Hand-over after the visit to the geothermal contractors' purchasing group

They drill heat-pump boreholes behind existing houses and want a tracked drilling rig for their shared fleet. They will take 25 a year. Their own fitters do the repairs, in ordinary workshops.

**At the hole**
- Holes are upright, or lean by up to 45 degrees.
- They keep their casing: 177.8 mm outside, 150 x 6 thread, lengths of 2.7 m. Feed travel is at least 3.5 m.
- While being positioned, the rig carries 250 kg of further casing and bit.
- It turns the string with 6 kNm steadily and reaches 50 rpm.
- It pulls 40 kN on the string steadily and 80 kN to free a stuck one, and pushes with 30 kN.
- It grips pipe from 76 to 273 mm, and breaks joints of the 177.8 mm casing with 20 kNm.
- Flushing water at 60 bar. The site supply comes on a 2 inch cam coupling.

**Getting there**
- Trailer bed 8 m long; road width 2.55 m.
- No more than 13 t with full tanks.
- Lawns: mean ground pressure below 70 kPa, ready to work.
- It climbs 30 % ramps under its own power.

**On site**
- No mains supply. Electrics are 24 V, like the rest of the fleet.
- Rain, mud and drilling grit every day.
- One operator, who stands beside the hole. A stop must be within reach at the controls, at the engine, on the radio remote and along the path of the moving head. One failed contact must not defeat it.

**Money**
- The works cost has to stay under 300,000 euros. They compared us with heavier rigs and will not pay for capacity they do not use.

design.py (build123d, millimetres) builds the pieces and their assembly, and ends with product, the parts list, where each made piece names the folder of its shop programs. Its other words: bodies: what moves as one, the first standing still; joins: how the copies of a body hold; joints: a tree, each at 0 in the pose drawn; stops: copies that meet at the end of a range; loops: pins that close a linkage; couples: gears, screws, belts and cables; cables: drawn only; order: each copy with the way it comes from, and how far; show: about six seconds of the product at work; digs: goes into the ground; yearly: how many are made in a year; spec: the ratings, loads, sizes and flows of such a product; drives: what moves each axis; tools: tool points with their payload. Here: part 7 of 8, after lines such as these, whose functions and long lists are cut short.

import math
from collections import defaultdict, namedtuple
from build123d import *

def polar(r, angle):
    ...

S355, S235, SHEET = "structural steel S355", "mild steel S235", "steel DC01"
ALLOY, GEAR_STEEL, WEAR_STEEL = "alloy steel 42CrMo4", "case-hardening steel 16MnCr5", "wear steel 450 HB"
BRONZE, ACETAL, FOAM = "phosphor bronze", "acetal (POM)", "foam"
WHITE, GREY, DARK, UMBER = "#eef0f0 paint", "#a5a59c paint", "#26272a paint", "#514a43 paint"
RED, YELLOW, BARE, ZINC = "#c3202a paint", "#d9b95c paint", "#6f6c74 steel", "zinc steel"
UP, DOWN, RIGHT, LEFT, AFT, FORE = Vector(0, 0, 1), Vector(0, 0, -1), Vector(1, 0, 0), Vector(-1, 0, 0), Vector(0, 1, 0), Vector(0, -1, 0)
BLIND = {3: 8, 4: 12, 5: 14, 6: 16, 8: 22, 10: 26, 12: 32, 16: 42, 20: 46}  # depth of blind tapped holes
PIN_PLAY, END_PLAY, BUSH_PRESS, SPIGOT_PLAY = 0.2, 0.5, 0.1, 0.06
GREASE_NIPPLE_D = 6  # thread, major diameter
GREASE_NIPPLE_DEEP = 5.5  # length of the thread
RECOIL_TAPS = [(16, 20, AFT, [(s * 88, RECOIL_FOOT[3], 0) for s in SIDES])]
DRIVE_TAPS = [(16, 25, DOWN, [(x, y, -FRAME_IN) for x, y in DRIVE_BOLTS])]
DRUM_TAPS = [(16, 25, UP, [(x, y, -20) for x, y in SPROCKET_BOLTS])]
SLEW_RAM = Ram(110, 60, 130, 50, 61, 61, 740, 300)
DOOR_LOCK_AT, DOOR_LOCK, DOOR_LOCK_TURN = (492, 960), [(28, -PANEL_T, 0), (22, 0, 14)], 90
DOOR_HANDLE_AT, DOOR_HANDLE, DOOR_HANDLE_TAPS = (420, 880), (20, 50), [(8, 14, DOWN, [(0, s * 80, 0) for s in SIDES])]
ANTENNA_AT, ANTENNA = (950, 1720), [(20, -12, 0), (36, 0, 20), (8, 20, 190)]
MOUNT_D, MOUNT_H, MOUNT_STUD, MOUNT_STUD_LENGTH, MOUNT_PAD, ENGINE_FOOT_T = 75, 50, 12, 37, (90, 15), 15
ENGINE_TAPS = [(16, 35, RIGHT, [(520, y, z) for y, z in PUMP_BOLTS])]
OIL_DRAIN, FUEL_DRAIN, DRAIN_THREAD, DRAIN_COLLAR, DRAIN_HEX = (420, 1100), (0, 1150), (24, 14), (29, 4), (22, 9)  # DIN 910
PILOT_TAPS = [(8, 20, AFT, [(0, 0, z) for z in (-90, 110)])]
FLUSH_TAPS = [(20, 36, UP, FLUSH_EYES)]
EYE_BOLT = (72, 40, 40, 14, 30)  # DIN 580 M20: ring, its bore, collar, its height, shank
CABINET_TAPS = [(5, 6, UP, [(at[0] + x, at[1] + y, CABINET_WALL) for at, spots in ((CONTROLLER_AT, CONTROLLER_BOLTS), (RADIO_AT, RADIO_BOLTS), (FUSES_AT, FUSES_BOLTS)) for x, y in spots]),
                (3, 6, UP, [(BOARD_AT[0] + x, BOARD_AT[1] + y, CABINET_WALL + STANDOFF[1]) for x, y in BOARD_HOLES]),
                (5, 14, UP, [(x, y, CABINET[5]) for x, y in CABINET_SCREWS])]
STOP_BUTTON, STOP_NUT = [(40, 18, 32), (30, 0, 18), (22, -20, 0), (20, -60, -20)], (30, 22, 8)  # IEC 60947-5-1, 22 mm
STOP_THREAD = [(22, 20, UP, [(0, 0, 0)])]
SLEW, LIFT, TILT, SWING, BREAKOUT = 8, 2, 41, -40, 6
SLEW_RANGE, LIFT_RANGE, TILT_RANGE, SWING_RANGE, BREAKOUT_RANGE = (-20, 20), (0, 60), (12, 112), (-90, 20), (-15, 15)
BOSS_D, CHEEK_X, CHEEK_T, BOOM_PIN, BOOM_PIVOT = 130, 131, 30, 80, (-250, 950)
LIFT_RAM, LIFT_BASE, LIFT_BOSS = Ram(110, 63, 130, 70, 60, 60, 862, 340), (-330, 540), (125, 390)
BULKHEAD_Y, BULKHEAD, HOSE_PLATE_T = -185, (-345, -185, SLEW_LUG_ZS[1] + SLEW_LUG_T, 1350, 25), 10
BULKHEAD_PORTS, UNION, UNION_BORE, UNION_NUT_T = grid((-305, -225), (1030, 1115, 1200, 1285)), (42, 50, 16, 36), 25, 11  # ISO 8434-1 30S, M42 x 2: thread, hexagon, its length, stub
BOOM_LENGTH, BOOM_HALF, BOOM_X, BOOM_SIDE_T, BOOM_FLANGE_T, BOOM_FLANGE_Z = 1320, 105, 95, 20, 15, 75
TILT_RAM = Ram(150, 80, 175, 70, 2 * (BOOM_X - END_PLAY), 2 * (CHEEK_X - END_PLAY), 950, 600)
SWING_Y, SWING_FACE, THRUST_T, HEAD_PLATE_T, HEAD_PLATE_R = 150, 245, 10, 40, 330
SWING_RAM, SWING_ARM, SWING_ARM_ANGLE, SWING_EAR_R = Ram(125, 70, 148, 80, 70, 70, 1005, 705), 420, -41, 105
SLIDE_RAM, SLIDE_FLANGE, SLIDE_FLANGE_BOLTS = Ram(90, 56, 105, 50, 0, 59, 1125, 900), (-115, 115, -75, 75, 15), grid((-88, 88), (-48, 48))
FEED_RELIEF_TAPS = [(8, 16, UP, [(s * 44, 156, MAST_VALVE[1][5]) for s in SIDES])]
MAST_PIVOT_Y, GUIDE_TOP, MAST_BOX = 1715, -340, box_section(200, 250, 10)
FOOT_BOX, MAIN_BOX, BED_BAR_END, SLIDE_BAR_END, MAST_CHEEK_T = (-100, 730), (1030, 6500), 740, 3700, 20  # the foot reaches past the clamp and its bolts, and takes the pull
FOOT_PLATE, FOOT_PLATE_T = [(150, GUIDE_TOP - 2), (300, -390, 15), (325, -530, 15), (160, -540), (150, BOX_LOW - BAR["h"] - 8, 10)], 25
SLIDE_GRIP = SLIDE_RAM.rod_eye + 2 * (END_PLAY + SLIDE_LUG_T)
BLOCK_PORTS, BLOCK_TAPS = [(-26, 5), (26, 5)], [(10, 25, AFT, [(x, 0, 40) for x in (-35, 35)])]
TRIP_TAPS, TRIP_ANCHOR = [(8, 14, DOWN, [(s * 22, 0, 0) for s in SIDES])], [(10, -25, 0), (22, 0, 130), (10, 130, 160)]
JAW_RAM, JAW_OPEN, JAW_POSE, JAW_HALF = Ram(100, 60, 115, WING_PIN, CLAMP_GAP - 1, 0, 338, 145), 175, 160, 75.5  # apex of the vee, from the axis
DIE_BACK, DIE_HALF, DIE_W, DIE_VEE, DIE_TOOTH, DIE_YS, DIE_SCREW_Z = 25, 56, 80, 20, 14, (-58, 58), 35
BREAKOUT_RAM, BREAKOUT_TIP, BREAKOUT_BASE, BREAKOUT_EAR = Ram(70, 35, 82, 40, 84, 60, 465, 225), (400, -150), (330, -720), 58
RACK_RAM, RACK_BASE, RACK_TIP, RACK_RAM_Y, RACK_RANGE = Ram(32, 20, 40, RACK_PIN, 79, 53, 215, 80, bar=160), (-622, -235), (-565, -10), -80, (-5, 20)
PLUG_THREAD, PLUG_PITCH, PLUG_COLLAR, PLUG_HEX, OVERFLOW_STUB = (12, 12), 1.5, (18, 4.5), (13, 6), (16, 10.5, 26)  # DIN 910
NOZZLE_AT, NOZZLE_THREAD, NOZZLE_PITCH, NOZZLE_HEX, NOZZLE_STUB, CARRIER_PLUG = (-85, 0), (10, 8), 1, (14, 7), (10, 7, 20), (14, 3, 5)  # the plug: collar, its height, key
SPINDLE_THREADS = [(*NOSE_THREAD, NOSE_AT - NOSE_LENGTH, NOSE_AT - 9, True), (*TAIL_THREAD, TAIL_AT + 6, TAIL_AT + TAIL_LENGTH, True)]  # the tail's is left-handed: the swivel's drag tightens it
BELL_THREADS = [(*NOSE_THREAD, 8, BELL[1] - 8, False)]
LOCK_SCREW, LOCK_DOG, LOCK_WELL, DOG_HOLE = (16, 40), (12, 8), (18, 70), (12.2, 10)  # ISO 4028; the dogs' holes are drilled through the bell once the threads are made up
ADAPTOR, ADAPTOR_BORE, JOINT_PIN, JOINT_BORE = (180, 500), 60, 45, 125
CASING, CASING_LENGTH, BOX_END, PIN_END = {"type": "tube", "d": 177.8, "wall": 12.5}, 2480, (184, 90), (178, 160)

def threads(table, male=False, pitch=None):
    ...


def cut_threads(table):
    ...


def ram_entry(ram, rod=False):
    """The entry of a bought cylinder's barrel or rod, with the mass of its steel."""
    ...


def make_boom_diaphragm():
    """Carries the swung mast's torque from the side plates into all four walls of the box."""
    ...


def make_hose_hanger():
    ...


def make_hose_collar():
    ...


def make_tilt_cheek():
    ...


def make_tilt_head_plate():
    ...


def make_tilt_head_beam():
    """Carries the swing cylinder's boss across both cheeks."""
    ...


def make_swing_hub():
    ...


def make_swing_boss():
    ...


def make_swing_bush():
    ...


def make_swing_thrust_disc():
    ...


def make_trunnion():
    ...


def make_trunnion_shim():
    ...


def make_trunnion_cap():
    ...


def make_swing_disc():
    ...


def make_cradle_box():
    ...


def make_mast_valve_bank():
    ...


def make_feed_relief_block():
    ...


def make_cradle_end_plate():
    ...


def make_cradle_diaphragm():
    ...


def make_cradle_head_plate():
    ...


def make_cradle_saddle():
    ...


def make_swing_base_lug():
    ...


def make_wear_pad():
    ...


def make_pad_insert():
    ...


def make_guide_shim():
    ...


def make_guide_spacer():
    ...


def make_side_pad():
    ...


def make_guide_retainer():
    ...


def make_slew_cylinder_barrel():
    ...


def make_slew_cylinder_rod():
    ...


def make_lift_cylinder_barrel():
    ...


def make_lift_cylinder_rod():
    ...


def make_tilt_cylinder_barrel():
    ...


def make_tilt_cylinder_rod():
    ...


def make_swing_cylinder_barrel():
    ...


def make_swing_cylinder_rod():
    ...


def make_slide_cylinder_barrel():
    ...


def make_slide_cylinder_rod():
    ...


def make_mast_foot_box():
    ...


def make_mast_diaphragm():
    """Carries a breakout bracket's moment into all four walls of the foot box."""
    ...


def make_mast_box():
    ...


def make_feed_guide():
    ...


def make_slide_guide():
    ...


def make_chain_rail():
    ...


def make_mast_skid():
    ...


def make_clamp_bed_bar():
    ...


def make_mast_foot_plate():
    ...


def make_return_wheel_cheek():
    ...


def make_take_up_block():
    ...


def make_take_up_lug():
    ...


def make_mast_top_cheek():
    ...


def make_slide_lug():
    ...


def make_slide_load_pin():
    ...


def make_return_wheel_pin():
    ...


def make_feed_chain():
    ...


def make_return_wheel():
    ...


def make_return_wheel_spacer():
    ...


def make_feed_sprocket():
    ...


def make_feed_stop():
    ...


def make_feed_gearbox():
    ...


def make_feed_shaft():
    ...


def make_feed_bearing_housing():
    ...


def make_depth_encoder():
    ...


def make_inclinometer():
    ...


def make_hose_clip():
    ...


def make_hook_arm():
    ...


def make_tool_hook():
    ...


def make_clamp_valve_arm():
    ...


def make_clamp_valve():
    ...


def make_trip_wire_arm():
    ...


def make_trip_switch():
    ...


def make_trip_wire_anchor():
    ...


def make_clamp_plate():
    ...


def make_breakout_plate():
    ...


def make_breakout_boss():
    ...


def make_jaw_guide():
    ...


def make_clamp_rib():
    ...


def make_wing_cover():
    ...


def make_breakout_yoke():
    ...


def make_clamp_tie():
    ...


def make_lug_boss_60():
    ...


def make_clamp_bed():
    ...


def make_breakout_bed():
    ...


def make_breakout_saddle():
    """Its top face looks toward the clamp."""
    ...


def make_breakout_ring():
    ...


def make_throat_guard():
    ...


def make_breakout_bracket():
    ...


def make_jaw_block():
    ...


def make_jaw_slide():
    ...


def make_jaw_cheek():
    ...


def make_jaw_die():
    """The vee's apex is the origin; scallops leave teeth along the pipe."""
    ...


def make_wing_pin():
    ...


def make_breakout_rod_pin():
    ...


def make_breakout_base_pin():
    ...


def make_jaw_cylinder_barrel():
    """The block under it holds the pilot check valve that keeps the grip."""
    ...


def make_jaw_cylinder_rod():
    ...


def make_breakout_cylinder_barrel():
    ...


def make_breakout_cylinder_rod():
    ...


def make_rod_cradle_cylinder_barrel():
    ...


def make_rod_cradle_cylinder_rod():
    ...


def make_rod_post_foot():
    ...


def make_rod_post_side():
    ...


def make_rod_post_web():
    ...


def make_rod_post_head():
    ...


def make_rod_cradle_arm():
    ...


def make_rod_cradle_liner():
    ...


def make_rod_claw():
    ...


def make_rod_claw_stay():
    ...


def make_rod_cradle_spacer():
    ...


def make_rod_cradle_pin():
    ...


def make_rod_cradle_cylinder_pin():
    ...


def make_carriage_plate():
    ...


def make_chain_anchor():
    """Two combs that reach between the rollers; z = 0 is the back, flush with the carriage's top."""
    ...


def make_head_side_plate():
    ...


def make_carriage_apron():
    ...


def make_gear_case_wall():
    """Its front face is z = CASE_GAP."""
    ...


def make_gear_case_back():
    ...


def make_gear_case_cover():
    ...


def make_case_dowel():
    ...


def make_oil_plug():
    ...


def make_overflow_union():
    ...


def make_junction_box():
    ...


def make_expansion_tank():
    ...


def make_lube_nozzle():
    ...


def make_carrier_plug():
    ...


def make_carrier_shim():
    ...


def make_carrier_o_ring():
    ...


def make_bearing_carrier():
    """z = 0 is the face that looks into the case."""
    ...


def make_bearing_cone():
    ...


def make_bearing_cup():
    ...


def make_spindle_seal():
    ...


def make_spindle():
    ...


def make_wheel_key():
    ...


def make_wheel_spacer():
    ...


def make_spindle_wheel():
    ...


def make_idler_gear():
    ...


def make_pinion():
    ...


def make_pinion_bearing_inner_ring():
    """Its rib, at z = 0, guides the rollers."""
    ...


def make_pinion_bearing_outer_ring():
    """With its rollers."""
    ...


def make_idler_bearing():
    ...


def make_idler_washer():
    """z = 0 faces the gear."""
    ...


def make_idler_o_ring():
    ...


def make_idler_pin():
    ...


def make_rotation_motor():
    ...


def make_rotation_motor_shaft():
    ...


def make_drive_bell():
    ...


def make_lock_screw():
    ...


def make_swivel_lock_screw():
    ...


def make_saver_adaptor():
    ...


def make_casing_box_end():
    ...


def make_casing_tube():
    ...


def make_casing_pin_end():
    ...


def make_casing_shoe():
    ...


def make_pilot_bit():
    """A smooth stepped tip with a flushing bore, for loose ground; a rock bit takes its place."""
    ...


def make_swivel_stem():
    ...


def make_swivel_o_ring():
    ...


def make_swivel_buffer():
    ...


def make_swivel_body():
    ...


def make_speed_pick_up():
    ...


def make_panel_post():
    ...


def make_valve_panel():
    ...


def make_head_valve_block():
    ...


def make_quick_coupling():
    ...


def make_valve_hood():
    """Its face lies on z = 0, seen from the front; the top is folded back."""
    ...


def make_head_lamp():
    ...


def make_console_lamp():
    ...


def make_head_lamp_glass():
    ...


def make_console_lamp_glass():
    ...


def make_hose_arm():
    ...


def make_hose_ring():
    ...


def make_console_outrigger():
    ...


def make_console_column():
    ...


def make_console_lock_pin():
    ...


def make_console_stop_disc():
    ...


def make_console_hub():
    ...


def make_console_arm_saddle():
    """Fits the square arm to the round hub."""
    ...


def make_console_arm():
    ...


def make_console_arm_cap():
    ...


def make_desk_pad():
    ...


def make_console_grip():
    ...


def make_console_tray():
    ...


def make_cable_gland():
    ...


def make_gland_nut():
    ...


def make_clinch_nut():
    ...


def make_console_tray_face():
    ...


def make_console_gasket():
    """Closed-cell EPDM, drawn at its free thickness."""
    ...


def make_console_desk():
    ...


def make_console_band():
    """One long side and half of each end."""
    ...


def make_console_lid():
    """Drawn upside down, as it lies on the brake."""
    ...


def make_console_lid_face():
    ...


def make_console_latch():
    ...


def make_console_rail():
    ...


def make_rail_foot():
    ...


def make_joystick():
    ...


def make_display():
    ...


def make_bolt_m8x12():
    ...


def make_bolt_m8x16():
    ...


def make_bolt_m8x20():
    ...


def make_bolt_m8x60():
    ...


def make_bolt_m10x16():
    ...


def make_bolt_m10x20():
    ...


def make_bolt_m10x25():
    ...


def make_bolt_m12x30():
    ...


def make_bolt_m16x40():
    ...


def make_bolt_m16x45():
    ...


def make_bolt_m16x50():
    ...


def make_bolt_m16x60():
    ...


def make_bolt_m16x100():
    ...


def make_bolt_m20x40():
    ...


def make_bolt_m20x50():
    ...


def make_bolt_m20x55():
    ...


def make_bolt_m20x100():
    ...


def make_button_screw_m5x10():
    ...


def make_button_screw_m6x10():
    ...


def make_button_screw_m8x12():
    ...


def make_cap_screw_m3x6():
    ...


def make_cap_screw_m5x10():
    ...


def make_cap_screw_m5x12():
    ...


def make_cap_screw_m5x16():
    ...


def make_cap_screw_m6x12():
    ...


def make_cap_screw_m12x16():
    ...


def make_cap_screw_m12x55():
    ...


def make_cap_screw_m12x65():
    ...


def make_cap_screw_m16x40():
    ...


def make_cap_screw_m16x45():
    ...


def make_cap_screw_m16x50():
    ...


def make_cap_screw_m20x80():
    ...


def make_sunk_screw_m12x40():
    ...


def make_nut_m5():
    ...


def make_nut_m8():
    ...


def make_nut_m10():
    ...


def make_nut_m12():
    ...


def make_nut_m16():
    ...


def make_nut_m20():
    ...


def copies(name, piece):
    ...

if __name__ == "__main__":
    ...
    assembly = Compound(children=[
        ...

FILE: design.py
        *copies("Boom diaphragm", make_boom_diaphragm()),  # Boom diaphragm
        *copies("Hose hanger", make_hose_hanger()),  # Hose hanger
        *copies("Hose collar", make_hose_collar()),  # Hose collar
        *copies("Tilt cheek", make_tilt_cheek()),  # Tilt cheek
        *copies("Tilt head plate", make_tilt_head_plate()),  # Tilt head plate
        *copies("Tilt head beam", make_tilt_head_beam()),  # Tilt head beam
        *copies("Swing hub", make_swing_hub()),  # Swing hub
        *copies("Swing boss", make_swing_boss()),  # Swing boss
        *copies("Swing bush", make_swing_bush()),  # Swing bush
        *copies("Swing thrust disc", make_swing_thrust_disc()),  # Swing thrust disc
        *copies("Trunnion", make_trunnion()),  # Trunnion
        *copies("Trunnion shim", make_trunnion_shim()),  # Trunnion shim
        *copies("Trunnion cap", make_trunnion_cap()),  # Trunnion cap
        *copies("Swing disc", make_swing_disc()),  # Swing disc
        *copies("Cradle box", make_cradle_box()),  # Cradle box
        *copies("Mast valve bank", make_mast_valve_bank()),  # Mast valve bank
        *copies("Feed relief block", make_feed_relief_block()),  # Feed relief block
        *copies("Cradle end plate", make_cradle_end_plate()),  # Cradle end plate
        *copies("Cradle diaphragm", make_cradle_diaphragm()),  # Cradle diaphragm
        *copies("Cradle head plate", make_cradle_head_plate()),  # Cradle head plate
        *copies("Cradle saddle", make_cradle_saddle()),  # Cradle saddle
        *copies("Swing base lug", make_swing_base_lug()),  # Swing base lug
        *copies("Wear pad", make_wear_pad()),  # Wear pad
        *copies("Side pad", make_side_pad()),  # Side pad
        *copies("Pad insert", make_pad_insert()),  # Pad insert
        *copies("Guide shim", make_guide_shim()),  # Guide shim
        *copies("Guide spacer", make_guide_spacer()),  # Guide spacer
        *copies("Guide retainer", make_guide_retainer()),  # Guide retainer
        *copies("Slew cylinder barrel", make_slew_cylinder_barrel()),  # Slew cylinder barrel
        *copies("Slew cylinder rod", make_slew_cylinder_rod()),  # Slew cylinder rod
        *copies("Lift cylinder barrel", make_lift_cylinder_barrel()),  # Lift cylinder barrel
        *copies("Lift cylinder rod", make_lift_cylinder_rod()),  # Lift cylinder rod
        *copies("Tilt cylinder barrel", make_tilt_cylinder_barrel()),  # Tilt cylinder barrel
        *copies("Tilt cylinder rod", make_tilt_cylinder_rod()),  # Tilt cylinder rod
        *copies("Swing cylinder barrel", make_swing_cylinder_barrel()),  # Swing cylinder barrel
        *copies("Swing cylinder rod", make_swing_cylinder_rod()),  # Swing cylinder rod
        *copies("Slide cylinder barrel", make_slide_cylinder_barrel()),  # Slide cylinder barrel
        *copies("Slide cylinder rod", make_slide_cylinder_rod()),  # Slide cylinder rod
        *copies("Mast foot box", make_mast_foot_box()),  # Mast foot box
        *copies("Mast diaphragm", make_mast_diaphragm()),  # Mast diaphragm
        *copies("Mast box", make_mast_box()),  # Mast box
        *copies("Feed guide", make_feed_guide()),  # Feed guide
        *copies("Slide guide", make_slide_guide()),  # Slide guide
        *copies("Chain rail", make_chain_rail()),  # Chain rail
        *copies("Mast skid", make_mast_skid()),  # Mast skid
        *copies("Clamp bed bar", make_clamp_bed_bar()),  # Clamp bed bar
        *copies("Mast foot plate", make_mast_foot_plate()),  # Mast foot plate
        *copies("Return wheel cheek", make_return_wheel_cheek()),  # Return wheel cheek
        *copies("Take-up block", make_take_up_block()),  # Take-up block
        *copies("Take-up lug", make_take_up_lug()),  # Take-up lug
        *copies("Mast top cheek", make_mast_top_cheek()),  # Mast top cheek
        *copies("Slide lug", make_slide_lug()),  # Slide lug
        *copies("Slide load pin", make_slide_load_pin()),  # Slide load pin
        *copies("Return wheel pin", make_return_wheel_pin()),  # Return wheel pin
        *copies("Feed chain", make_feed_chain()),  # Feed chain
        *copies("Return wheel", make_return_wheel()),  # Return wheel
        *copies("Return wheel spacer", make_return_wheel_spacer()),  # Return wheel spacer
        *copies("Feed sprocket", make_feed_sprocket()),  # Feed sprocket
        *copies("Feed stop", make_feed_stop()),  # Feed stop
        *copies("Feed gearbox", make_feed_gearbox()),  # Feed gearbox
        *copies("Feed shaft", make_feed_shaft()),  # Feed shaft
        *copies("Feed bearing housing", make_feed_bearing_housing()),  # Feed bearing housing
        *copies("Depth encoder", make_depth_encoder()),  # Depth encoder
        *copies("Inclinometer", make_inclinometer()),  # Inclinometer
        *copies("Hose clip", make_hose_clip()),  # Hose clip
        *copies("Hook arm", make_hook_arm()),  # Hook arm
        *copies("Tool hook", make_tool_hook()),  # Tool hook
        *copies("Clamp valve arm", make_clamp_valve_arm()),  # Clamp valve arm
        *copies("Clamp valve", make_clamp_valve()),  # Clamp valve
        *copies("Trip wire arm", make_trip_wire_arm()),  # Trip wire arm
        *copies("Trip switch", make_trip_switch()),  # Trip switch
        *copies("Trip wire anchor", make_trip_wire_anchor()),  # Trip wire anchor
        *copies("Clamp plate", make_clamp_plate()),  # Clamp plate
        *copies("Breakout plate", make_breakout_plate()),  # Breakout plate
        *copies("Breakout boss", make_breakout_boss()),  # Breakout boss
        *copies("Jaw guide", make_jaw_guide()),  # Jaw guide
        *copies("Clamp rib", make_clamp_rib()),  # Clamp rib
        *copies("Wing cover", make_wing_cover()),  # Wing cover
        *copies("Breakout yoke", make_breakout_yoke()),  # Breakout yoke
        *copies("Clamp tie", make_clamp_tie()),  # Clamp tie
        *copies("Lug boss 60", make_lug_boss_60()),  # Lug boss 60
        *copies("Clamp bed", make_clamp_bed()),  # Clamp bed
        *copies("Breakout bed", make_breakout_bed()),  # Breakout bed
        *copies("Breakout saddle", make_breakout_saddle()),  # Breakout saddle
        *copies("Breakout ring", make_breakout_ring()),  # Breakout ring
        *copies("Throat guard", make_throat_guard()),  # Throat guard
        *copies("Breakout bracket", make_breakout_bracket()),  # Breakout bracket
        *copies("Jaw block", make_jaw_block()),  # Jaw block
        *copies("Jaw slide", make_jaw_slide()),  # Jaw slide
        *copies("Jaw cheek", make_jaw_cheek()),  # Jaw cheek
        *copies("Jaw die", make_jaw_die()),  # Jaw die
        *copies("Wing pin", make_wing_pin()),  # Wing pin
        *copies("Breakout rod pin", make_breakout_rod_pin()),  # Breakout rod pin
        *copies("Breakout base pin", make_breakout_base_pin()),  # Breakout base pin
        *copies("Jaw cylinder barrel", make_jaw_cylinder_barrel()),  # Jaw cylinder barrel
        *copies("Jaw cylinder rod", make_jaw_cylinder_rod()),  # Jaw cylinder rod
        *copies("Breakout cylinder barrel", make_breakout_cylinder_barrel()),  # Breakout cylinder barrel
        *copies("Breakout cylinder rod", make_breakout_cylinder_rod()),  # Breakout cylinder rod
        *copies("Rod cradle cylinder barrel", make_rod_cradle_cylinder_barrel()),  # Rod cradle cylinder barrel
        *copies("Rod cradle cylinder rod", make_rod_cradle_cylinder_rod()),  # Rod cradle cylinder rod
        *copies("Rod post foot", make_rod_post_foot()),  # Rod post foot
        *copies("Rod post side", make_rod_post_side()),  # Rod post side
        *copies("Rod post web", make_rod_post_web()),  # Rod post web
        *copies("Rod post head", make_rod_post_head()),  # Rod post head
        *copies("Rod cradle arm", make_rod_cradle_arm()),  # Rod cradle arm
        *copies("Rod cradle liner", make_rod_cradle_liner()),  # Rod cradle liner
        *copies("Rod claw", make_rod_claw()),  # Rod claw
        *copies("Rod claw stay", make_rod_claw_stay()),  # Rod claw stay
        *copies("Rod cradle spacer", make_rod_cradle_spacer()),  # Rod cradle spacer
        *copies("Rod cradle pin", make_rod_cradle_pin()),  # Rod cradle pin
        *copies("Rod cradle cylinder pin", make_rod_cradle_cylinder_pin()),  # Rod cradle cylinder pin
        *copies("Carriage plate", make_carriage_plate()),  # Carriage plate
        *copies("Chain anchor", make_chain_anchor()),  # Chain anchor
        *copies("Head side plate", make_head_side_plate()),  # Head side plate
        *copies("Carriage apron", make_carriage_apron()),  # Carriage apron
        *copies("Gear case wall", make_gear_case_wall()),  # Gear case wall
        *copies("Gear case back", make_gear_case_back()),  # Gear case back
        *copies("Gear case cover", make_gear_case_cover()),  # Gear case cover
        *copies("Case dowel", make_case_dowel()),  # Case dowel
        *copies("Oil plug", make_oil_plug()),  # Oil plug
        *copies("Overflow union", make_overflow_union()),  # Overflow union
        *copies("Junction box", make_junction_box()),  # Junction box
        *copies("Expansion tank", make_expansion_tank()),  # Expansion tank
        *copies("Lube nozzle", make_lube_nozzle()),  # Lube nozzle
        *copies("Carrier plug", make_carrier_plug()),  # Carrier plug
        *copies("Carrier shim", make_carrier_shim()),  # Carrier shim
        *copies("Carrier O-ring", make_carrier_o_ring()),  # Carrier O-ring
        *copies("Bearing carrier", make_bearing_carrier()),  # Bearing carrier
        *copies("Bearing cone", make_bearing_cone()),  # Bearing cone
        *copies("Bearing cup", make_bearing_cup()),  # Bearing cup
        *copies("Spindle seal", make_spindle_seal()),  # Spindle seal
        *copies("Spindle", make_spindle()),  # Spindle
        *copies("Wheel key", make_wheel_key()),  # Wheel key
        *copies("Wheel spacer", make_wheel_spacer()),  # Wheel spacer
        *copies("Spindle wheel", make_spindle_wheel()),  # Spindle wheel
        *copies("Idler gear", make_idler_gear()),  # Idler gear
        *copies("Pinion", make_pinion()),  # Pinion
        *copies("Pinion bearing inner ring", make_pinion_bearing_inner_ring()),  # Pinion bearing inner ring
        *copies("Pinion bearing outer ring", make_pinion_bearing_outer_ring()),  # Pinion bearing outer ring
        *copies("Idler bearing", make_idler_bearing()),  # Idler bearing
        *copies("Idler washer", make_idler_washer()),  # Idler washer
        *copies("Idler O-ring", make_idler_o_ring()),  # Idler O-ring
        *copies("Idler pin", make_idler_pin()),  # Idler pin
        *copies("Rotation motor", make_rotation_motor()),  # Rotation motor
        *copies("Rotation motor shaft", make_rotation_motor_shaft()),  # Rotation motor shaft
        *copies("Drive bell", make_drive_bell()),  # Drive bell
        *copies("Lock screw", make_lock_screw()),  # Lock screw
        *copies("Saver adaptor", make_saver_adaptor()),  # Saver adaptor
        *copies("Casing box end", make_casing_box_end()),  # Casing box end
        *copies("Casing tube", make_casing_tube()),  # Casing tube
        *copies("Casing pin end", make_casing_pin_end()),  # Casing pin end
        *copies("Casing shoe", make_casing_shoe()),  # Casing shoe
        *copies("Pilot bit", make_pilot_bit()),  # Pilot bit
        *copies("Swivel stem", make_swivel_stem()),  # Swivel stem
        *copies("Swivel body", make_swivel_body()),  # Swivel body
        *copies("Swivel O-ring", make_swivel_o_ring()),  # Swivel O-ring
        *copies("Swivel lock screw", make_swivel_lock_screw()),  # Swivel lock screw
        *copies("Swivel buffer", make_swivel_buffer()),  # Swivel buffer
        *copies("Speed pick-up", make_speed_pick_up()),  # Speed pick-up
        *copies("Panel post", make_panel_post()),  # Panel post
        *copies("Valve panel", make_valve_panel()),  # Valve panel
        *copies("Head valve block", make_head_valve_block()),  # Head valve block
        *copies("Quick coupling", make_quick_coupling()),  # Quick coupling
        *copies("Valve hood", make_valve_hood()),  # Valve hood
        *copies("Head lamp", make_head_lamp()),  # Head lamp
        *copies("Console lamp", make_console_lamp()),  # Console lamp
        *copies("Head lamp glass", make_head_lamp_glass()),  # Head lamp glass
        *copies("Console lamp glass", make_console_lamp_glass()),  # Console lamp glass
        *copies("Hose arm", make_hose_arm()),  # Hose arm
        *copies("Hose ring", make_hose_ring()),  # Hose ring
        *copies("Console outrigger", make_console_outrigger()),  # Console outrigger
        *copies("Console column", make_console_column()),  # Console column
        *copies("Console lock pin", make_console_lock_pin()),  # Console lock pin
        *copies("Console stop disc", make_console_stop_disc()),  # Console stop disc
        *copies("Console hub", make_console_hub()),  # Console hub
        *copies("Console arm saddle", make_console_arm_saddle()),  # Console arm saddle
        *copies("Console arm", make_console_arm()),  # Console arm
        *copies("Console arm cap", make_console_arm_cap()),  # Console arm cap
        *copies("Desk pad", make_desk_pad()),  # Desk pad
        *copies("Console grip", make_console_grip()),  # Console grip
        *copies("Console tray", make_console_tray()),  # Console tray
        *copies("Cable gland", make_cable_gland()),  # Cable gland
        *copies("Gland nut", make_gland_nut()),  # Gland nut
        *copies("Clinch nut", make_clinch_nut()),  # Clinch nut
        *copies("Console tray face", make_console_tray_face()),  # Console tray face
        *copies("Console gasket", make_console_gasket()),  # Console gasket
        *copies("Console desk", make_console_desk()),  # Console desk
        *copies("Console band", make_console_band()),  # Console band
        *copies("Console lid", make_console_lid()),  # Console lid
        *copies("Console lid face", make_console_lid_face()),  # Console lid face
        *copies("Console latch", make_console_latch()),  # Console latch
        *copies("Console rail", make_console_rail()),  # Console rail
        *copies("Rail foot", make_rail_foot()),  # Rail foot
        *copies("Joystick", make_joystick()),  # Joystick
        *copies("Display", make_display()),  # Display
        *copies("Bolt M8x12", make_bolt_m8x12()),  # Bolt M8x12
        *copies("Bolt M8x16", make_bolt_m8x16()),  # Bolt M8x16
        *copies("Bolt M8x20", make_bolt_m8x20()),  # Bolt M8x20
        *copies("Bolt M8x60", make_bolt_m8x60()),  # Bolt M8x60
        *copies("Bolt M10x16", make_bolt_m10x16()),  # Bolt M10x16
        *copies("Bolt M10x20", make_bolt_m10x20()),  # Bolt M10x20
        *copies("Bolt M10x25", make_bolt_m10x25()),  # Bolt M10x25
        *copies("Bolt M12x30", make_bolt_m12x30()),  # Bolt M12x30
        *copies("Bolt M16x40", make_bolt_m16x40()),  # Bolt M16x40
        *copies("Bolt M16x45", make_bolt_m16x45()),  # Bolt M16x45
        *copies("Bolt M16x50", make_bolt_m16x50()),  # Bolt M16x50
        *copies("Bolt M16x60", make_bolt_m16x60()),  # Bolt M16x60
        *copies("Bolt M16x100", make_bolt_m16x100()),  # Bolt M16x100
        *copies("Bolt M20x40", make_bolt_m20x40()),  # Bolt M20x40
        *copies("Bolt M20x50", make_bolt_m20x50()),  # Bolt M20x50
        *copies("Bolt M20x55", make_bolt_m20x55()),  # Bolt M20x55
        *copies("Bolt M20x100", make_bolt_m20x100()),  # Bolt M20x100
        *copies("Button screw M5x10", make_button_screw_m5x10()),  # Button screw M5x10
        *copies("Button screw M6x10", make_button_screw_m6x10()),  # Button screw M6x10
        *copies("Button screw M8x12", make_button_screw_m8x12()),  # Button screw M8x12
        *copies("Cap screw M3x6", make_cap_screw_m3x6()),  # Cap screw M3x6
        *copies("Cap screw M5x10", make_cap_screw_m5x10()),  # Cap screw M5x10
        *copies("Cap screw M5x12", make_cap_screw_m5x12()),  # Cap screw M5x12
        *copies("Cap screw M5x16", make_cap_screw_m5x16()),  # Cap screw M5x16
        *copies("Cap screw M6x12", make_cap_screw_m6x12()),  # Cap screw M6x12
        *copies("Cap screw M12x16", make_cap_screw_m12x16()),  # Cap screw M12x16
        *copies("Cap screw M12x55", make_cap_screw_m12x55()),  # Cap screw M12x55
        *copies("Cap screw M12x65", make_cap_screw_m12x65()),  # Cap screw M12x65
        *copies("Cap screw M16x40", make_cap_screw_m16x40()),  # Cap screw M16x40
        *copies("Cap screw M16x45", make_cap_screw_m16x45()),  # Cap screw M16x45
        *copies("Cap screw M16x50", make_cap_screw_m16x50()),  # Cap screw M16x50
        *copies("Cap screw M20x80", make_cap_screw_m20x80()),  # Cap screw M20x80
        *copies("Sunk screw M12x40", make_sunk_screw_m12x40()),  # Sunk screw M12x40
        *copies("Nut M5", make_nut_m5()),  # Nut M5
        *copies("Nut M8", make_nut_m8()),  # Nut M8
        *copies("Nut M10", make_nut_m10()),  # Nut M10
        *copies("Nut M12", make_nut_m12()),  # Nut M12
        *copies("Nut M16", make_nut_m16()),  # Nut M16
        *copies("Nut M20", make_nut_m20()),  # Nut M20
    ])

UPRIGHT = {"boom lift": TILT_RANGE[1] - 90 - LIFT, "mast tilt": TILT_RANGE[1] - TILT}
FOOT_DOWN = math.ceil(MAST_PIVOT_Y - FOOT_BOX[0] + FOOT_PLATE_T - SWING_Y - BOOM_PIVOT[1] - polar(BOOM_LENGTH, LIFT + UPRIGHT["boom lift"])[1])  # the slide that sets the foot on the ground
# The rig drills with its foot on the ground, on a timber mat where that is soft. Head and casing weigh 11 kN. The relief block holds the crowd to 35 kN: the rig bears 48 on its bit.
# It holds the pull to 30 kN, which leaves 19 on the casing: the rig bears 23 with its foot lifted. Its coil gives the full 100 kN only while the slide's load pin shows that the foot takes the pull.
# The controller runs the tracks only with the mast on its rest, and swings the mast past 45 degrees only with the head low and the boom not slewed; past that it neither slews the boom nor raises the head.
JAWS_SHUT = {f"{tier} {hand} jaw": JAW_POSE - d / 2 / math.cos(math.radians(DIE_VEE)) for tier, d in (("lower", CASING["d"]), ("upper", ADAPTOR[0])) for hand in ("left", "right")}
product = {
    "name": "Tracked geothermal drilling rig",
    "yearly": 25,
    "pieces": {
        "Pin cap 105": {"folder": "pin_cap_105", "material": S355, "finish": ZINC},
        "Pin cap 140": {"folder": "pin_cap_140", "material": S355, "finish": ZINC},
        "Pin cap 70": {"folder": "pin_cap_70", "material": S355, "finish": ZINC},
        "Pin cap 40": {"folder": "pin_cap_40", "material": S355, "finish": ZINC},
        "Pin keeper": {"folder": "pin_keeper", "material": S355, "finish": WHITE},
        "Grease nipple": {"bought": "grease nipple M6, DIN 71412 A, straight", "material": "steel", "finish": ZINC, "grams": 3, "threads": threads([(GREASE_NIPPLE_D, GREASE_NIPPLE_DEEP, UP, [(0, 0, 0)])], male=True)},
        "Bush 120": {"folder": "bush_120", "material": BRONZE, "finish": "bronze"},
        "Bush 80": {"folder": "bush_80", "material": BRONZE, "finish": "bronze"},
        "Bush 70": {"folder": "bush_70", "material": BRONZE, "finish": "bronze"},
        "Track chain": {"bought": "track chain B3, 40 links, with 400 mm shoes bolted on", "material": "steel", "finish": "#94805f steel", "grams": 630000},
        "Roller shaft": {"bought": "track roller B3, lifetime lubricated", "material": "steel", "finish": "#3a3936 paint", "grams": 5500},
        "Roller shell": {"bought": "track roller B3, lifetime lubricated", "material": "steel", "finish": "#3a3936 paint", "grams": 12500},
        "Idler yoke": {"bought": "idler group B3 with recoil spring, push rod and grease tensioner", "material": "steel", "finish": DARK, "grams": 88000, "threads": threads(RECOIL_TAPS)},
        "Idler wheel": {"bought": "idler group B3 with recoil spring, push rod and grease tensioner", "material": "steel", "finish": "#3a3936 paint", "grams": 68000},
        "Final drive motor": {"bought": "planetary final drive 22.5 kNm, 50:1, with piston motor and disc brake", "material": "steel", "finish": DARK, "grams": 65000, "threads": threads(DRIVE_TAPS)},
        "Final drive drum": {"bought": "planetary final drive 22.5 kNm, 50:1, with piston motor and disc brake", "material": "steel", "finish": GREY, "grams": 80000, "threads": threads(DRUM_TAPS)},
        "Sprocket": {"folder": "sprocket", "material": WEAR_STEEL, "finish": "#3a3936 paint"},
        "Track frame outer plate": {"folder": "track_frame_outer_plate", "material": S355, "finish": GREY},
        "Track frame inner plate": {"folder": "track_frame_inner_plate", "material": S355, "finish": GREY},
        "Drive housing plate": {"folder": "drive_housing_plate", "material": S355, "finish": GREY},
        "Drive housing web": {"folder": "drive_housing_web", "material": S355, "finish": GREY},
        "Drive housing cheek": {"folder": "drive_housing_cheek", "material": S355, "finish": GREY},
        "Track frame top plate": {"folder": "track_frame_top_plate", "material": S355, "finish": GREY},
        "Track frame bulkhead": {"folder": "track_frame_bulkhead", "material": S355, "finish": GREY},

        "Roller bar": {"folder": "roller_bar", "material": S355, "finish": GREY},
        "Idler guide": {"folder": "idler_guide", "material": S355, "finish": GREY},
        "Carrier post": {"folder": "carrier_post", "material": S355, "finish": "#66665f paint"},
        "Tensioner hatch": {"folder": "tensioner_hatch", "material": S235, "finish": GREY},
        "Lashing ring": {"bought": "bolt-on lashing point M20, 4 t", "material": "steel", "finish": RED, "grams": 2200},
        "Cross beam": {"folder": "cross_beam", "material": S355, "finish": DARK},
        "Cross beam cap": {"folder": "cross_beam_cap", "material": S355, "finish": DARK},
        "Chassis wall": {"folder": "chassis_wall", "material": S355, "finish": WHITE},
        "Nose plate": {"folder": "nose_plate", "material": S355, "finish": WHITE},
        "Kingpin lug": {"folder": "kingpin_lug", "material": S355, "finish": WHITE},
        "Slew base lug": {"folder": "slew_base_lug", "material": S355, "finish": WHITE},
        "Chassis tie": {"folder": "chassis_tie", "material": S355, "finish": WHITE},
        "Deck": {"folder": "deck", "material": S355, "finish": WHITE},
        "Valve guard": {"folder": "valve_guard", "material": S235, "finish": WHITE},
        "Mast rest": {"folder": "mast_rest", "material": S355, "finish": WHITE},
        "Rest switch": {"bought": "inductive proximity switch, flush, range 10 mm, 24 V 20 mA, IP67, with screw-on foot", "material": "plastic", "finish": "black plastic", "grams": 120},
        "Tail beam": {"folder": "tail_beam", "material": S355, "finish": WHITE},
        "Engine mount pad": {"folder": "engine_mount_pad", "material": S355, "finish": WHITE},
        "Engine floor": {"folder": "engine_floor", "material": S355, "finish": WHITE},
        "Housing post": {"folder": "housing_post", "material": S235, "finish": WHITE},
        "Housing rail": {"folder": "housing_rail", "material": S235, "finish": WHITE},
        "Housing front panel": {"folder": "housing_front_panel", "material": SHEET, "finish": WHITE},
        "Panel grommet": {"bought": "rubber grommet NBR for a 102 mm hole in 3 mm sheet", "material": "rubber NBR", "finish": "black rubber", "grams": 30},
        "Housing rear panel": {"folder": "housing_rear_panel", "material": SHEET, "finish": WHITE},
        "Door hinge post": {"folder": "door_hinge_post", "material": S235, "finish": WHITE},
        "Door lock post": {"folder": "door_lock_post", "material": S235, "finish": WHITE},
        "Engine door": {"folder": "engine_door", "material": SHEET, "finish": WHITE},
        "Door rib": {"folder": "door_rib", "material": S235, "finish": WHITE},
        "Door hinge base": {"bought": "screw-on hinge 80 x 105, stainless, with a stop at 120 degrees", "material": "steel", "finish": "steel", "grams": 240},
        "Door hinge leaf": {"bought": "screw-on hinge 80 x 105, stainless, with a stop at 120 degrees", "material": "steel", "finish": "steel", "grams": 210},
        "Door lock": {"bought": "quarter-turn cam lock with detent, M22 bush, 8 mm square key", "material": "steel", "finish": "chrome", "grams": 40, "threads": threads([(DOOR_LOCK[1][0], DOOR_LOCK[1][2], DOWN, [(0, 0, 0)])], male=True, pitch=1.5)},
        "Door lock cam": {"bought": "quarter-turn cam lock with detent, M22 bush, 8 mm square key", "material": "steel", "finish": "chrome", "grams": 60},
        "Door handle": {"bought": "bow handle 160 mm, M8 inserts", "material": "aluminium", "finish": "black paint", "grams": 190, "threads": threads(DOOR_HANDLE_TAPS)},
        "Antenna": {"bought": "whip antenna 433 MHz, IP67, M20 x 1.5 stud, with 3 m of coaxial lead and a TNC plug", "material": "plastic", "finish": "black plastic", "grams": 180, "threads": threads([(ANTENNA[0][0], -ANTENNA[0][1], UP, [(0, 0, 0)])], male=True, pitch=1.5)},
        "Louvre panel": {"folder": "louvre_panel", "material": SHEET, "finish": WHITE},
        "Roof": {"folder": "roof", "material": SHEET, "finish": WHITE},
        "Engine mount": {"bought": "captive rubber mount 75 x 50 M12, two studs 37 mm, in a steel cup that stops it after 3 mm each way", "material": "rubber NBR", "finish": "black rubber", "grams": 1000, "threads": threads([(MOUNT_STUD, MOUNT_STUD_LENGTH, UP, [(0, 0, 0), (0, 0, MOUNT_H + MOUNT_STUD_LENGTH)])], male=True)},
        "Diesel engine": {"bought": "diesel engine, six cylinders, 130 kW at 2300 rpm, with fan, air cleaner, silencer, starter and 28 V 80 A alternator", "material": "steel", "finish": "#4b5560 paint", "grams": 640000, "threads": threads(ENGINE_TAPS)},
        "Main pump": {"bought": "tandem piston pump 2 x 71 cm3, load sensing, 350 bar, SAE C two-bolt flange", "material": "steel", "finish": DARK, "grams": 95000},
        "Cooler": {"bought": "combined water, charge air and oil cooler with fan shroud, filler neck and rubber edge seal, 110 kW", "material": "steel", "finish": DARK, "grams": 110000},
        "Battery": {"bought": "lead battery 12 V 75 Ah", "material": "plastic", "finish": "black plastic", "grams": 19000},
        "Battery tray": {"folder": "battery_tray", "material": S235, "finish": WHITE},
        "Battery strap": {"folder": "battery_strap", "material": S235, "finish": ZINC},
        "Fuse box": {"bought": "battery fuse box with a 300 A and a 40 A bolt-down fuse", "material": "plastic", "finish": "black plastic", "grams": 400},
        "Battery switch": {"bought": "battery isolator switch 24 V 300 A, M22 bush", "material": "plastic", "finish": "#d01818 plastic", "grams": 350, "threads": threads([(22, 20, DOWN, [(0, 0, 0)])], male=True, pitch=1.5)},
        "Oil tank shell": {"folder": "oil_tank_shell", "material": S235, "finish": WHITE},
        "Oil tank end": {"folder": "oil_tank_end", "material": S235, "finish": WHITE},
        "Oil tank outlet end": {"folder": "oil_tank_outlet_end", "material": S235, "finish": WHITE},
        "Oil tank outlet": {"folder": "oil_tank_outlet", "material": S235, "finish": WHITE},
        "Oil tank baffle": {"folder": "oil_tank_baffle", "material": S235, "finish": WHITE},
        "Oil tank base": {"folder": "oil_tank_base", "material": S235, "finish": WHITE},
        "Fuel tank shell": {"folder": "fuel_tank_shell", "material": S235, "finish": DARK},
        "Fuel tank end": {"folder": "fuel_tank_end", "material": S235, "finish": DARK},
        "Fuel tank base": {"folder": "fuel_tank_base", "material": S235, "finish": DARK},
        "Fuel tank bearer": {"folder": "fuel_tank_bearer", "material": S235, "finish": WHITE},
        "Tank flange": {"folder": "tank_flange", "material": S235, "finish": WHITE},
        "Drain plug": {"bought": "screw plug DIN 910 M24 x 1.5 with bonded seal", "material": "steel", "finish": ZINC, "grams": 95, "threads": threads([(*DRAIN_THREAD, UP, [(0, 0, 0)])], male=True, pitch=PLUG_PITCH)},
        "Return filter": {"bought": "return filter, tank top, 400 l/min, 10 um, O-ring in its flange", "material": "aluminium", "finish": "aluminium", "grams": 7000},
        "Oil filler": {"bought": "filler breather with strainer and dipstick, O-ring in its flange", "material": "steel", "finish": DARK, "grams": 1500},
        "Fuel filler": {"bought": "fuel filler neck with vented cap, pick-up and return, O-ring in its flange", "material": "steel", "finish": DARK, "grams": 1800},
        "Valve bank": {"bought": "proportional valve bank, 8 sections, load sensing, 350 bar, with port reliefs and 24 V 1 A coils", "material": "steel", "finish": "#3b3f44 paint", "grams": 80000},
        "Pilot valve block": {"bought": "pilot valve block with 24 V 1.2 A shut-off valve and pressure sensor", "material": "steel", "finish": "#17181a paint", "grams": 14000, "threads": threads(PILOT_TAPS)},
        "Pump stand leg": {"folder": "pump_stand_leg", "material": S235, "finish": DARK},
        "Pump stand arm": {"folder": "pump_stand_arm", "material": S235, "finish": DARK},
        "Pump table": {"folder": "pump_table", "material": S235, "finish": DARK},
        "Table grommet": {"bought": "rubber cable grommet NBR, 7 mm, for a 20.5 mm hole in 10 mm plate", "material": "rubber NBR", "finish": "black rubber", "grams": 5},
        "Flushing pump": {"bought": "triplex flushing pump 200 l/min, 60 bar, with relief valve and 160 cm3 hydraulic motor", "material": "steel", "finish": "#d6d6d2 paint", "grams": 210000, "threads": threads(FLUSH_TAPS)},
        "Eye bolt": {"bought": "eye bolt DIN 580 M20", "material": "steel", "finish": RED, "grams": 450, "threads": threads([(20, EYE_BOLT[4], UP, [(0, 0, 0)])], male=True)},
        "Beacon pole": {"folder": "beacon_pole", "material": S235, "finish": DARK},
        "Beacon seat": {"folder": "beacon_seat", "material": S235, "finish": DARK},
        "Beacon base": {"bought": "LED beacon 24 V 20 W, M12 stud", "material": "plastic", "finish": "black plastic", "grams": 300, "threads": threads([(12, 20, UP, [(0, 0, 0)])], male=True)},
        "Beacon dome": {"bought": "LED beacon 24 V 20 W, M12 stud", "material": "plastic", "finish": "#f58a10 plastic", "grams": 250},
        "Cabinet": {"bought": "cast aluminium enclosure 400 x 400 x 156, IP66, with cable glands", "material": "aluminium", "finish": "#d5d7d6 paint", "grams": 9000, "threads": threads(CABINET_TAPS)},
        "Cabinet lid": {"bought": "lid with gasket for the enclosure 400 x 400", "material": "steel", "finish": "#d5d7d6 paint", "grams": 2500},
        "Controller": {"bought": "mobile controller 24 V, 48 PWM outputs of 2 A, 2 CAN", "material": "aluminium", "finish": "aluminium", "grams": 1400},
        "Radio receiver": {"bought": "radio remote receiver 433 MHz, 24 V 0.3 A, CAN, with two safety stop contacts and a TNC antenna socket", "material": "plastic", "finish": "#e0b020 plastic", "grams": 600},
        "Fuse block": {"bought": "blade fuse block with three 7.5 A fuses", "material": "plastic", "finish": "black plastic", "grams": 150},
        "Stop relay board": {"folder": "stop_relay_board", "material": "FR4", "finish": "green plastic"},
        "Stop button": {"bought": "mushroom stop switch IP67, M22, latching, two opening contacts", "material": "plastic", "finish": "#d01818 plastic", "grams": 70, "threads": threads(STOP_THREAD, male=True, pitch=1.5)},
        "Ring nut": {"bought": "ring nut M22 x 1.5", "material": "plastic", "finish": "black plastic", "grams": 5, "threads": threads([(22, STOP_NUT[2], DOWN, [(0, 0, 0)])], pitch=1.5)},
        "Kingpin": {"folder": "kingpin", "material": ALLOY, "finish": BARE},
        "Boom pin": {"folder": "boom_pin", "material": ALLOY, "finish": BARE},
        "Lift pin": {"folder": "lift_pin", "material": ALLOY, "finish": BARE},
        "Tilt base pin": {"folder": "tilt_base_pin", "material": ALLOY, "finish": BARE},
        "Tilt rod pin": {"folder": "tilt_rod_pin", "material": ALLOY, "finish": BARE},
        "Slew pin": {"folder": "slew_pin", "material": ALLOY, "finish": BARE},
        "Swing base pin": {"folder": "swing_base_pin", "material": ALLOY, "finish": BARE},
        "Swing rod pin": {"folder": "swing_rod_pin", "material": ALLOY, "finish": BARE},
        "King boss": {"folder": "king_boss", "material": S355, "finish": WHITE},
        "Boom boss": {"folder": "boom_boss", "material": S355, "finish": WHITE},
        "Lift boss": {"folder": "lift_boss", "material": S355, "finish": WHITE},
        "Lug boss 70": {"folder": "lug_boss_70", "material": S355, "finish": WHITE},
        "Post cheek": {"folder": "post_cheek", "material": S355, "finish": WHITE},
        "Post web": {"folder": "post_web", "material": S355, "finish": WHITE},
        "Post breast plate": {"folder": "post_breast_plate", "material": S355, "finish": WHITE},
        "Slew lever": {"folder": "slew_lever", "material": S355, "finish": WHITE},
        "Hose bulkhead": {"folder": "hose_bulkhead", "material": S235, "finish": WHITE},
        "Bulkhead union": {"bought": "bulkhead union 30S, 400 bar, 24 degree cone, M42 x 2", "material": "steel", "finish": ZINC, "grams": 750, "threads": threads([(UNION[0], UNION[3] + HOSE_PLATE_T, UP, [(0, 0, 0)])], male=True, pitch=2)},
        "Union nut": {"bought": "bulkhead lock nut M42 x 2", "material": "steel", "finish": ZINC, "grams": 70, "threads": threads([(UNION[0], UNION_NUT_T, DOWN, [(0, 0, 0)])], pitch=2)},
        "Boom side": {"folder": "boom_side", "material": S355, "finish": WHITE},
        "Boom flange": {"folder": "boom_flange", "material": S355, "finish": WHITE},
        "Boom lower flange": {"folder": "boom_lower_flange", "material": S355, "finish": WHITE},
        "Boom diaphragm": {"folder": "boom_diaphragm", "material": S355, "finish": WHITE},
        "Hose hanger": {"folder": "hose_hanger", "material": S355, "finish": WHITE},
        "Hose collar": {"bought": "split rubber hose collar NBR, bore 126, for a 170 mm hole in 10 mm plate", "material": "rubber NBR", "finish": "black rubber", "grams": 200},
        "Tilt cheek": {"folder": "tilt_cheek", "material": S355, "finish": WHITE},
        "Tilt head plate": {"folder": "tilt_head_plate", "material": S355, "finish": WHITE},
        "Tilt head beam": {"folder": "tilt_head_beam", "material": S355, "finish": WHITE},
        "Swing hub": {"folder": "swing_hub", "material": S355, "finish": WHITE},
        "Swing boss": {"folder": "swing_boss", "material": S355, "finish": WHITE},
        "Swing bush": {"folder": "swing_bush", "material": BRONZE, "finish": "bronze"},
        "Swing thrust disc": {"folder": "swing_thrust_disc", "material": ACETAL, "finish": "black plastic"},
        "Trunnion": {"folder": "trunnion", "material": S355, "finish": BARE},
        "Trunnion shim": {"folder": "trunnion_shim", "material": "stainless steel 304", "finish": "steel"},
        "Trunnion cap": {"folder": "trunnion_cap", "material": S355, "finish": WHITE},
        "Swing disc": {"folder": "swing_disc", "material": S355, "finish": WHITE},
        "Cradle box": {"folder": "cradle_box", "material": S355, "finish": WHITE},
        "Mast valve bank": {"bought": "proportional valve bank, 6 sections, 350 bar, with port reliefs, CAN node and 24 V 1 A coils", "material": "steel", "finish": "#c9cac6 paint", "grams": 34000, "threads": threads(FEED_RELIEF_TAPS)},
        "Feed relief block": {"bought": "flange-on relief block, 350 bar: port A 100 bar, port B 85 bar, or 280 bar while its 24 V 1 A coil is on", "material": "steel", "finish": "#c9cac6 paint", "grams": 3100},
        "Cradle end plate": {"folder": "cradle_end_plate", "material": S355, "finish": WHITE},
        "Cradle diaphragm": {"folder": "cradle_diaphragm", "material": S355, "finish": WHITE},
        "Cradle head plate": {"folder": "cradle_head_plate", "material": S355, "finish": WHITE},
        "Cradle saddle": {"folder": "cradle_saddle", "material": S355, "finish": WHITE},
        "Swing base lug": {"folder": "swing_base_lug", "material": S355, "finish": WHITE},
        "Wear pad": {"folder": "wear_pad", "material": ACETAL, "finish": "#d8d4c4 plastic"},
        "Side pad": {"folder": "side_pad", "material": ACETAL, "finish": "#d8d4c4 plastic"},
        "Pad insert": {"folder": "pad_insert", "material": S355, "finish": ZINC},
        "Guide shim": {"folder": "guide_shim", "material": "stainless steel 304", "finish": "steel"},
        "Guide spacer": {"folder": "guide_spacer", "material": S355, "finish": WHITE},
        "Guide retainer": {"folder": "guide_retainer", "material": S355, "finish": WHITE},
        "Slew cylinder barrel": ram_entry(SLEW_RAM),
        "Slew cylinder rod": ram_entry(SLEW_RAM, rod=True),
        "Lift cylinder barrel": ram_entry(LIFT_RAM),
        "Lift cylinder rod": ram_entry(LIFT_RAM, rod=True),
        "Tilt cylinder barrel": ram_entry(TILT_RAM),
        "Tilt cylinder rod": ram_entry(TILT_RAM, rod=True),
        "Swing cylinder barrel": ram_entry(SWING_RAM),
        "Swing cylinder rod": ram_entry(SWING_RAM, rod=True),
        "Slide cylinder barrel": ram_entry(SLIDE_RAM),
        "Slide cylinder rod": ram_entry(SLIDE_RAM, rod=True),
        "Mast foot box": {"folder": "mast_foot_box", "material": S355, "finish": WHITE},
        "Mast diaphragm": {"folder": "mast_diaphragm", "material": S355, "finish": WHITE},
        "Mast box": {"folder": "mast_box", "material": S355, "finish": "#77747a paint"},
        "Feed guide": {"folder": "feed_guide", "material": S355, "finish": BARE},
        "Slide guide": {"folder": "slide_guide", "material": S355, "finish": BARE},
        "Chain rail": {"folder": "chain_rail", "material": S355, "finish": BARE},
        "Mast skid": {"folder": "mast_skid", "material": S355, "finish": "#77747a paint"},
        "Clamp bed bar": {"folder": "clamp_bed_bar", "material": S355, "finish": WHITE},
        "Mast foot plate": {"folder": "mast_foot_plate", "material": S355, "finish": WHITE},
        "Return wheel cheek": {"folder": "return_wheel_cheek", "material": S355, "finish": WHITE},
        "Take-up block": {"folder": "take_up_block", "material": ALLOY, "finish": WHITE},
        "Take-up lug": {"folder": "take_up_lug", "material": S355, "finish": WHITE},
        "Mast top cheek": {"folder": "mast_top_cheek", "material": S355, "finish": "#77747a paint"},
        "Slide lug": {"folder": "slide_lug", "material": S355, "finish": WHITE},
        "Slide load pin": {"bought": "load pin 50 mm, 160 kN both ways, two channels, CANopen, 24 V 40 mA", "material": "steel", "finish": "steel", "grams": 2500, "threads": threads([(20, BLIND[20], UP, [(0, 0, SLIDE_GRIP + END_PLAY)])])},
        "Return wheel pin": {"folder": "return_wheel_pin", "material": GEAR_STEEL, "finish": BARE},
        "Feed chain": {"bought": "roller chain 28B-2, 276 pitches", "material": "steel", "finish": "#232224 steel", "grams": 204000},
        "Return wheel": {"bought": "chain idler wheel for 28B-2, with sealed 60 mm needle bearings", "material": "steel", "finish": "#2c2b2c steel", "grams": 14000},
        "Return wheel spacer": {"folder": "return_wheel_spacer", "material": BRONZE, "finish": "bronze"},
        "Feed sprocket": {"bought": "sprocket 28B-2, 14 teeth, splined ISO 14 10 x 72 x 82", "material": "steel", "finish": "#2c2b2c steel", "grams": 19000},
        "Feed stop": {"folder": "feed_stop", "material": S355, "finish": WHITE},
        "Feed gearbox": {"bought": "planetary gearbox 10 kNm, 28:1, with multi-disc brake and 90 cm3 piston motor", "material": "steel", "finish": WHITE, "grams": 118000},
        "Feed shaft": {"bought": "planetary gearbox 10 kNm, 28:1, with multi-disc brake and 90 cm3 piston motor", "material": "steel", "finish": "steel", "grams": 14000},
        "Feed bearing housing": {"folder": "feed_bearing_housing", "material": S355, "finish": "#77747a paint"},
        "Depth encoder": {"bought": "contactless multi-turn encoder, CANopen, 24 V 60 mA", "material": "aluminium", "finish": "aluminium", "grams": 500},
        "Inclinometer": {"bought": "two-axis inclinometer, CANopen, 24 V 50 mA", "material": "plastic", "finish": "black plastic", "grams": 250},
        "Hose clip": {"bought": "polyamide hose clamp for two hoses of 28 mm, one of 16 mm and a lead", "material": "plastic", "finish": "black plastic", "grams": 220},
        "Hook arm": {"folder": "hook_arm", "material": S355, "finish": WHITE},
        "Tool hook": {"folder": "tool_hook", "material": S355, "finish": "#17181a paint"},
        "Clamp valve arm": {"folder": "clamp_valve_arm", "material": S355, "finish": WHITE},
        "Clamp valve": {"bought": "clamp manifold with three 24 V 1 A valves and pilot-operated checks, 350 bar", "material": "steel", "finish": "#c9c2ae paint", "grams": 8000, "threads": threads(BLOCK_TAPS)},
        "Trip wire arm": {"folder": "trip_wire_arm", "material": S355, "finish": WHITE},
        "Trip switch": {"bought": "rope-pull stop switch IP67 with mushroom button, latching, two opening contacts, trips on a pulled or a slack rope", "material": "aluminium", "finish": "#b9bcbe paint", "grams": 900, "threads": threads(TRIP_TAPS)},
        "Trip wire anchor": {"bought": "rope anchor with enclosed spring and tensioner, M10 stud, stainless", "material": "steel", "finish": "steel", "grams": 300, "threads": threads([(TRIP_ANCHOR[0][0], -TRIP_ANCHOR[0][1], UP, [(0, 0, 0)])], male=True)},
        "Clamp plate": {"folder": "clamp_plate", "material": S355, "finish": WHITE},
        "Breakout plate": {"folder": "breakout_plate", "material": S355, "finish": WHITE},
        "Breakout boss": {"folder": "breakout_boss", "material": S355, "finish": WHITE},
        "Jaw guide": {"folder": "jaw_guide", "material": S355, "finish": WHITE},
        "Clamp rib": {"folder": "clamp_rib", "material": S355, "finish": WHITE},
        "Wing cover": {"folder": "wing_cover", "material": S355, "finish": WHITE},
        "Breakout yoke": {"folder": "breakout_yoke", "material": S355, "finish": WHITE},
        "Clamp tie": {"folder": "clamp_tie", "material": S355, "finish": WHITE},
        "Lug boss 60": {"folder": "lug_boss_60", "material": S355, "finish": WHITE},
        "Clamp bed": {"folder": "clamp_bed", "material": S355, "finish": WHITE},
        "Breakout bed": {"folder": "breakout_bed", "material": S355, "finish": WHITE},
        "Breakout saddle": {"folder": "breakout_saddle", "material": S355, "finish": WHITE},
        "Breakout ring": {"folder": "breakout_ring", "material": WEAR_STEEL, "finish": "#6d7178 steel"},
        "Throat guard": {"folder": "throat_guard", "material": S355, "finish": WHITE},
        "Breakout bracket": {"folder": "breakout_bracket", "material": S355, "finish": WHITE},
        "Jaw block": {"folder": "jaw_block", "material": S355, "finish": "#3a3d44 paint"},
        "Jaw slide": {"folder": "jaw_slide", "material": S355, "finish": "#3a3d44 paint"},
        "Jaw cheek": {"folder": "jaw_cheek", "material": S355, "finish": "#3a3d44 paint"},
        "Jaw die": {"folder": "jaw_die", "material": GEAR_STEEL, "finish": "#59606b steel"},
        "Wing pin": {"folder": "wing_pin", "material": ALLOY, "finish": BARE},
        "Breakout rod pin": {"folder": "breakout_rod_pin", "material": ALLOY, "finish": BARE},
        "Breakout base pin": {"folder": "breakout_base_pin", "material": ALLOY, "finish": BARE},
        "Jaw cylinder barrel": ram_entry(JAW_RAM),
        "Jaw cylinder rod": {**ram_entry(JAW_RAM, rod=True), "threads": threads([(20, BLIND[20], RIGHT, [(JAW_RAM.closed, 0, 0)])])},
        "Breakout cylinder barrel": ram_entry(BREAKOUT_RAM),
        "Breakout cylinder rod": ram_entry(BREAKOUT_RAM, rod=True),
        "Rod cradle cylinder barrel": ram_entry(RACK_RAM),
        "Rod cradle cylinder rod": ram_entry(RACK_RAM, rod=True),
        "Rod post foot": {"folder": "rod_post_foot", "material": S355, "finish": WHITE},
        "Rod post side": {"folder": "rod_post_side", "material": S355, "finish": WHITE},
        "Rod post web": {"folder": "rod_post_web", "material": S355, "finish": WHITE},
        "Rod post head": {"folder": "rod_post_head", "material": S355, "finish": WHITE},
        "Rod cradle arm": {"folder": "rod_cradle_arm", "material": S355, "finish": WHITE},
        "Rod cradle liner": {"folder": "rod_cradle_liner", "material": S235, "finish": "#b4b7ba paint"},
        "Rod claw": {"folder": "rod_claw", "material": S355, "finish": WHITE},
        "Rod claw stay": {"folder": "rod_claw_stay", "material": S235, "finish": WHITE},
        "Rod cradle spacer": {"folder": "rod_cradle_spacer", "material": S235, "finish": WHITE},
        "Rod cradle pin": {"folder": "rod_cradle_pin", "material": ALLOY, "finish": BARE},
        "Rod cradle cylinder pin": {"folder": "rod_cradle_cylinder_pin", "material": ALLOY, "finish": BARE},
        "Carriage plate": {"folder": "carriage_plate", "material": S355, "finish": WHITE},
        "Chain anchor": {"folder": "chain_anchor", "material": ALLOY, "finish": BARE},
        "Head side plate": {"folder": "head_side_plate", "material": S355, "finish": WHITE},
        "Carriage apron": {"folder": "carriage_apron", "material": S355, "finish": WHITE},
        "Gear case wall": {"folder": "gear_case_wall", "material": S355, "finish": UMBER},
        "Gear case back": {"folder": "gear_case_back", "material": S355, "finish": UMBER},
        "Gear case cover": {"folder": "gear_case_cover", "material": S355, "finish": UMBER},
        "Case dowel": {"bought": "ISO2338 10x50"},
        "Oil plug": {"bought": "magnetic screw plug DIN 910 M12 x 1.5 with bonded seal", "material": "steel", "finish": ZINC, "grams": 24, "threads": threads([(*PLUG_THREAD, UP, [(0, 0, 0)])], male=True, pitch=PLUG_PITCH)},
        "Overflow union": {"bought": "straight stud union 10L, M12 x 1.5 with bonded seal", "material": "steel", "finish": ZINC, "grams": 40, "threads": threads([(*PLUG_THREAD, UP, [(0, 0, 0)])], male=True, pitch=PLUG_PITCH)},
        "Junction box": {"bought": "junction box IP67 with two M12 sockets and a mounting foot", "material": "aluminium", "finish": "#c9cdc8 paint", "grams": 600},
        "Expansion tank": {"bought": "gear oil expansion tank 2 l with foot, sight glass and filler breather 0.2 bar", "material": "aluminium", "finish": "#2a2b2f paint", "grams": 1600},
        "Lube nozzle": {"bought": "straight stud union 6L, M10 x 1 with bonded seal", "material": "steel", "finish": ZINC, "grams": 18, "threads": threads([(*NOZZLE_THREAD, UP, [(0, 0, 0)])], male=True, pitch=NOZZLE_PITCH)},
        "Carrier plug": {"bought": "screw plug DIN 908 M10 x 1 with bonded seal", "material": "steel", "finish": ZINC, "grams": 8, "threads": threads([(*NOZZLE_THREAD, UP, [(0, 0, 0)])], male=True, pitch=NOZZLE_PITCH)},
        "Carrier shim": {"folder": "carrier_shim", "material": "stainless steel 304", "finish": "steel"},
        "Carrier O-ring": {"bought": "ORING 240x5"},
        "Bearing carrier": {"folder": "bearing_carrier", "material": S355, "finish": "#5d544b paint"},
        "Bearing cone": {"bought": "taper roller bearing 32026 X, 130 x 200 x 45", "material": "steel", "finish": "steel", "grams": 3400},
        "Bearing cup": {"bought": "taper roller bearing 32026 X, 130 x 200 x 45", "material": "steel", "finish": "steel", "grams": 1600},
        "Spindle seal": {"bought": "shaft seal DIN 3760 AS 125 x 150 x 13 NBR", "material": "rubber NBR", "finish": "black rubber", "grams": 110},
        "Spindle": {"folder": "spindle", "material": ALLOY, "finish": BARE, "threads": cut_threads(SPINDLE_THREADS)},
        "Wheel key": {"bought": "parallel key DIN 6885 A 36 x 20 x 70", "material": "steel", "finish": "steel", "grams": 350},
        "Wheel spacer": {"folder": "wheel_spacer", "material": "steel C45", "finish": "steel"},
        "Spindle wheel": {"folder": "spindle_wheel", "material": GEAR_STEEL, "finish": "steel"},
        "Idler gear": {"folder": "idler_gear", "material": GEAR_STEEL, "finish": "steel"},
        "Pinion": {"folder": "pinion", "material": GEAR_STEEL, "finish": "steel"},
        "Pinion bearing inner ring": {"bought": "cylindrical roller bearing NJ 214, 70 x 125 x 24", "material": "steel", "finish": "steel", "grams": 400},
        "Pinion bearing outer ring": {"bought": "cylindrical roller bearing NJ 214, 70 x 125 x 24", "material": "steel", "finish": "steel", "grams": 750},
        "Idler bearing": {"bought": "full complement roller bearing without outer ring RSL 18 5009, 45 x 66.85 x 40", "material": "steel", "finish": "steel", "grams": 480},
        "Idler washer": {"folder": "idler_washer", "material": BRONZE, "finish": "bronze"},
        "Idler O-ring": {"bought": "ORING 34x3"},
        "Idler pin": {"folder": "idler_pin", "material": GEAR_STEEL, "finish": "steel"},
        "Rotation motor": {"bought": "orbital motor 800 cm3, 1880 Nm, 2110 Nm peak, 250 rpm, O-ring on its spigot, shaft ISO 14 8 x 46 x 54", "material": "steel", "finish": "#8f97a8 paint", "grams": 36000},
        "Rotation motor shaft": {"bought": "orbital motor 800 cm3, 1880 Nm, 2110 Nm peak, 250 rpm, O-ring on its spigot, shaft ISO 14 8 x 46 x 54", "material": "steel", "finish": "steel", "grams": 3500},
        "Drive bell": {"folder": "drive_bell", "material": ALLOY, "finish": "#7b4a2c steel", "threads": cut_threads(BELL_THREADS)},
        "Lock screw": {"bought": "set screw with dog point ISO 4028 M16 x 40, 45H", "material": "steel", "finish": "blackened steel", "grams": 50, "threads": threads([(LOCK_SCREW[0], LOCK_SCREW[1] - LOCK_DOG[1], DOWN, [(0, 0, 0)])], male=True)},
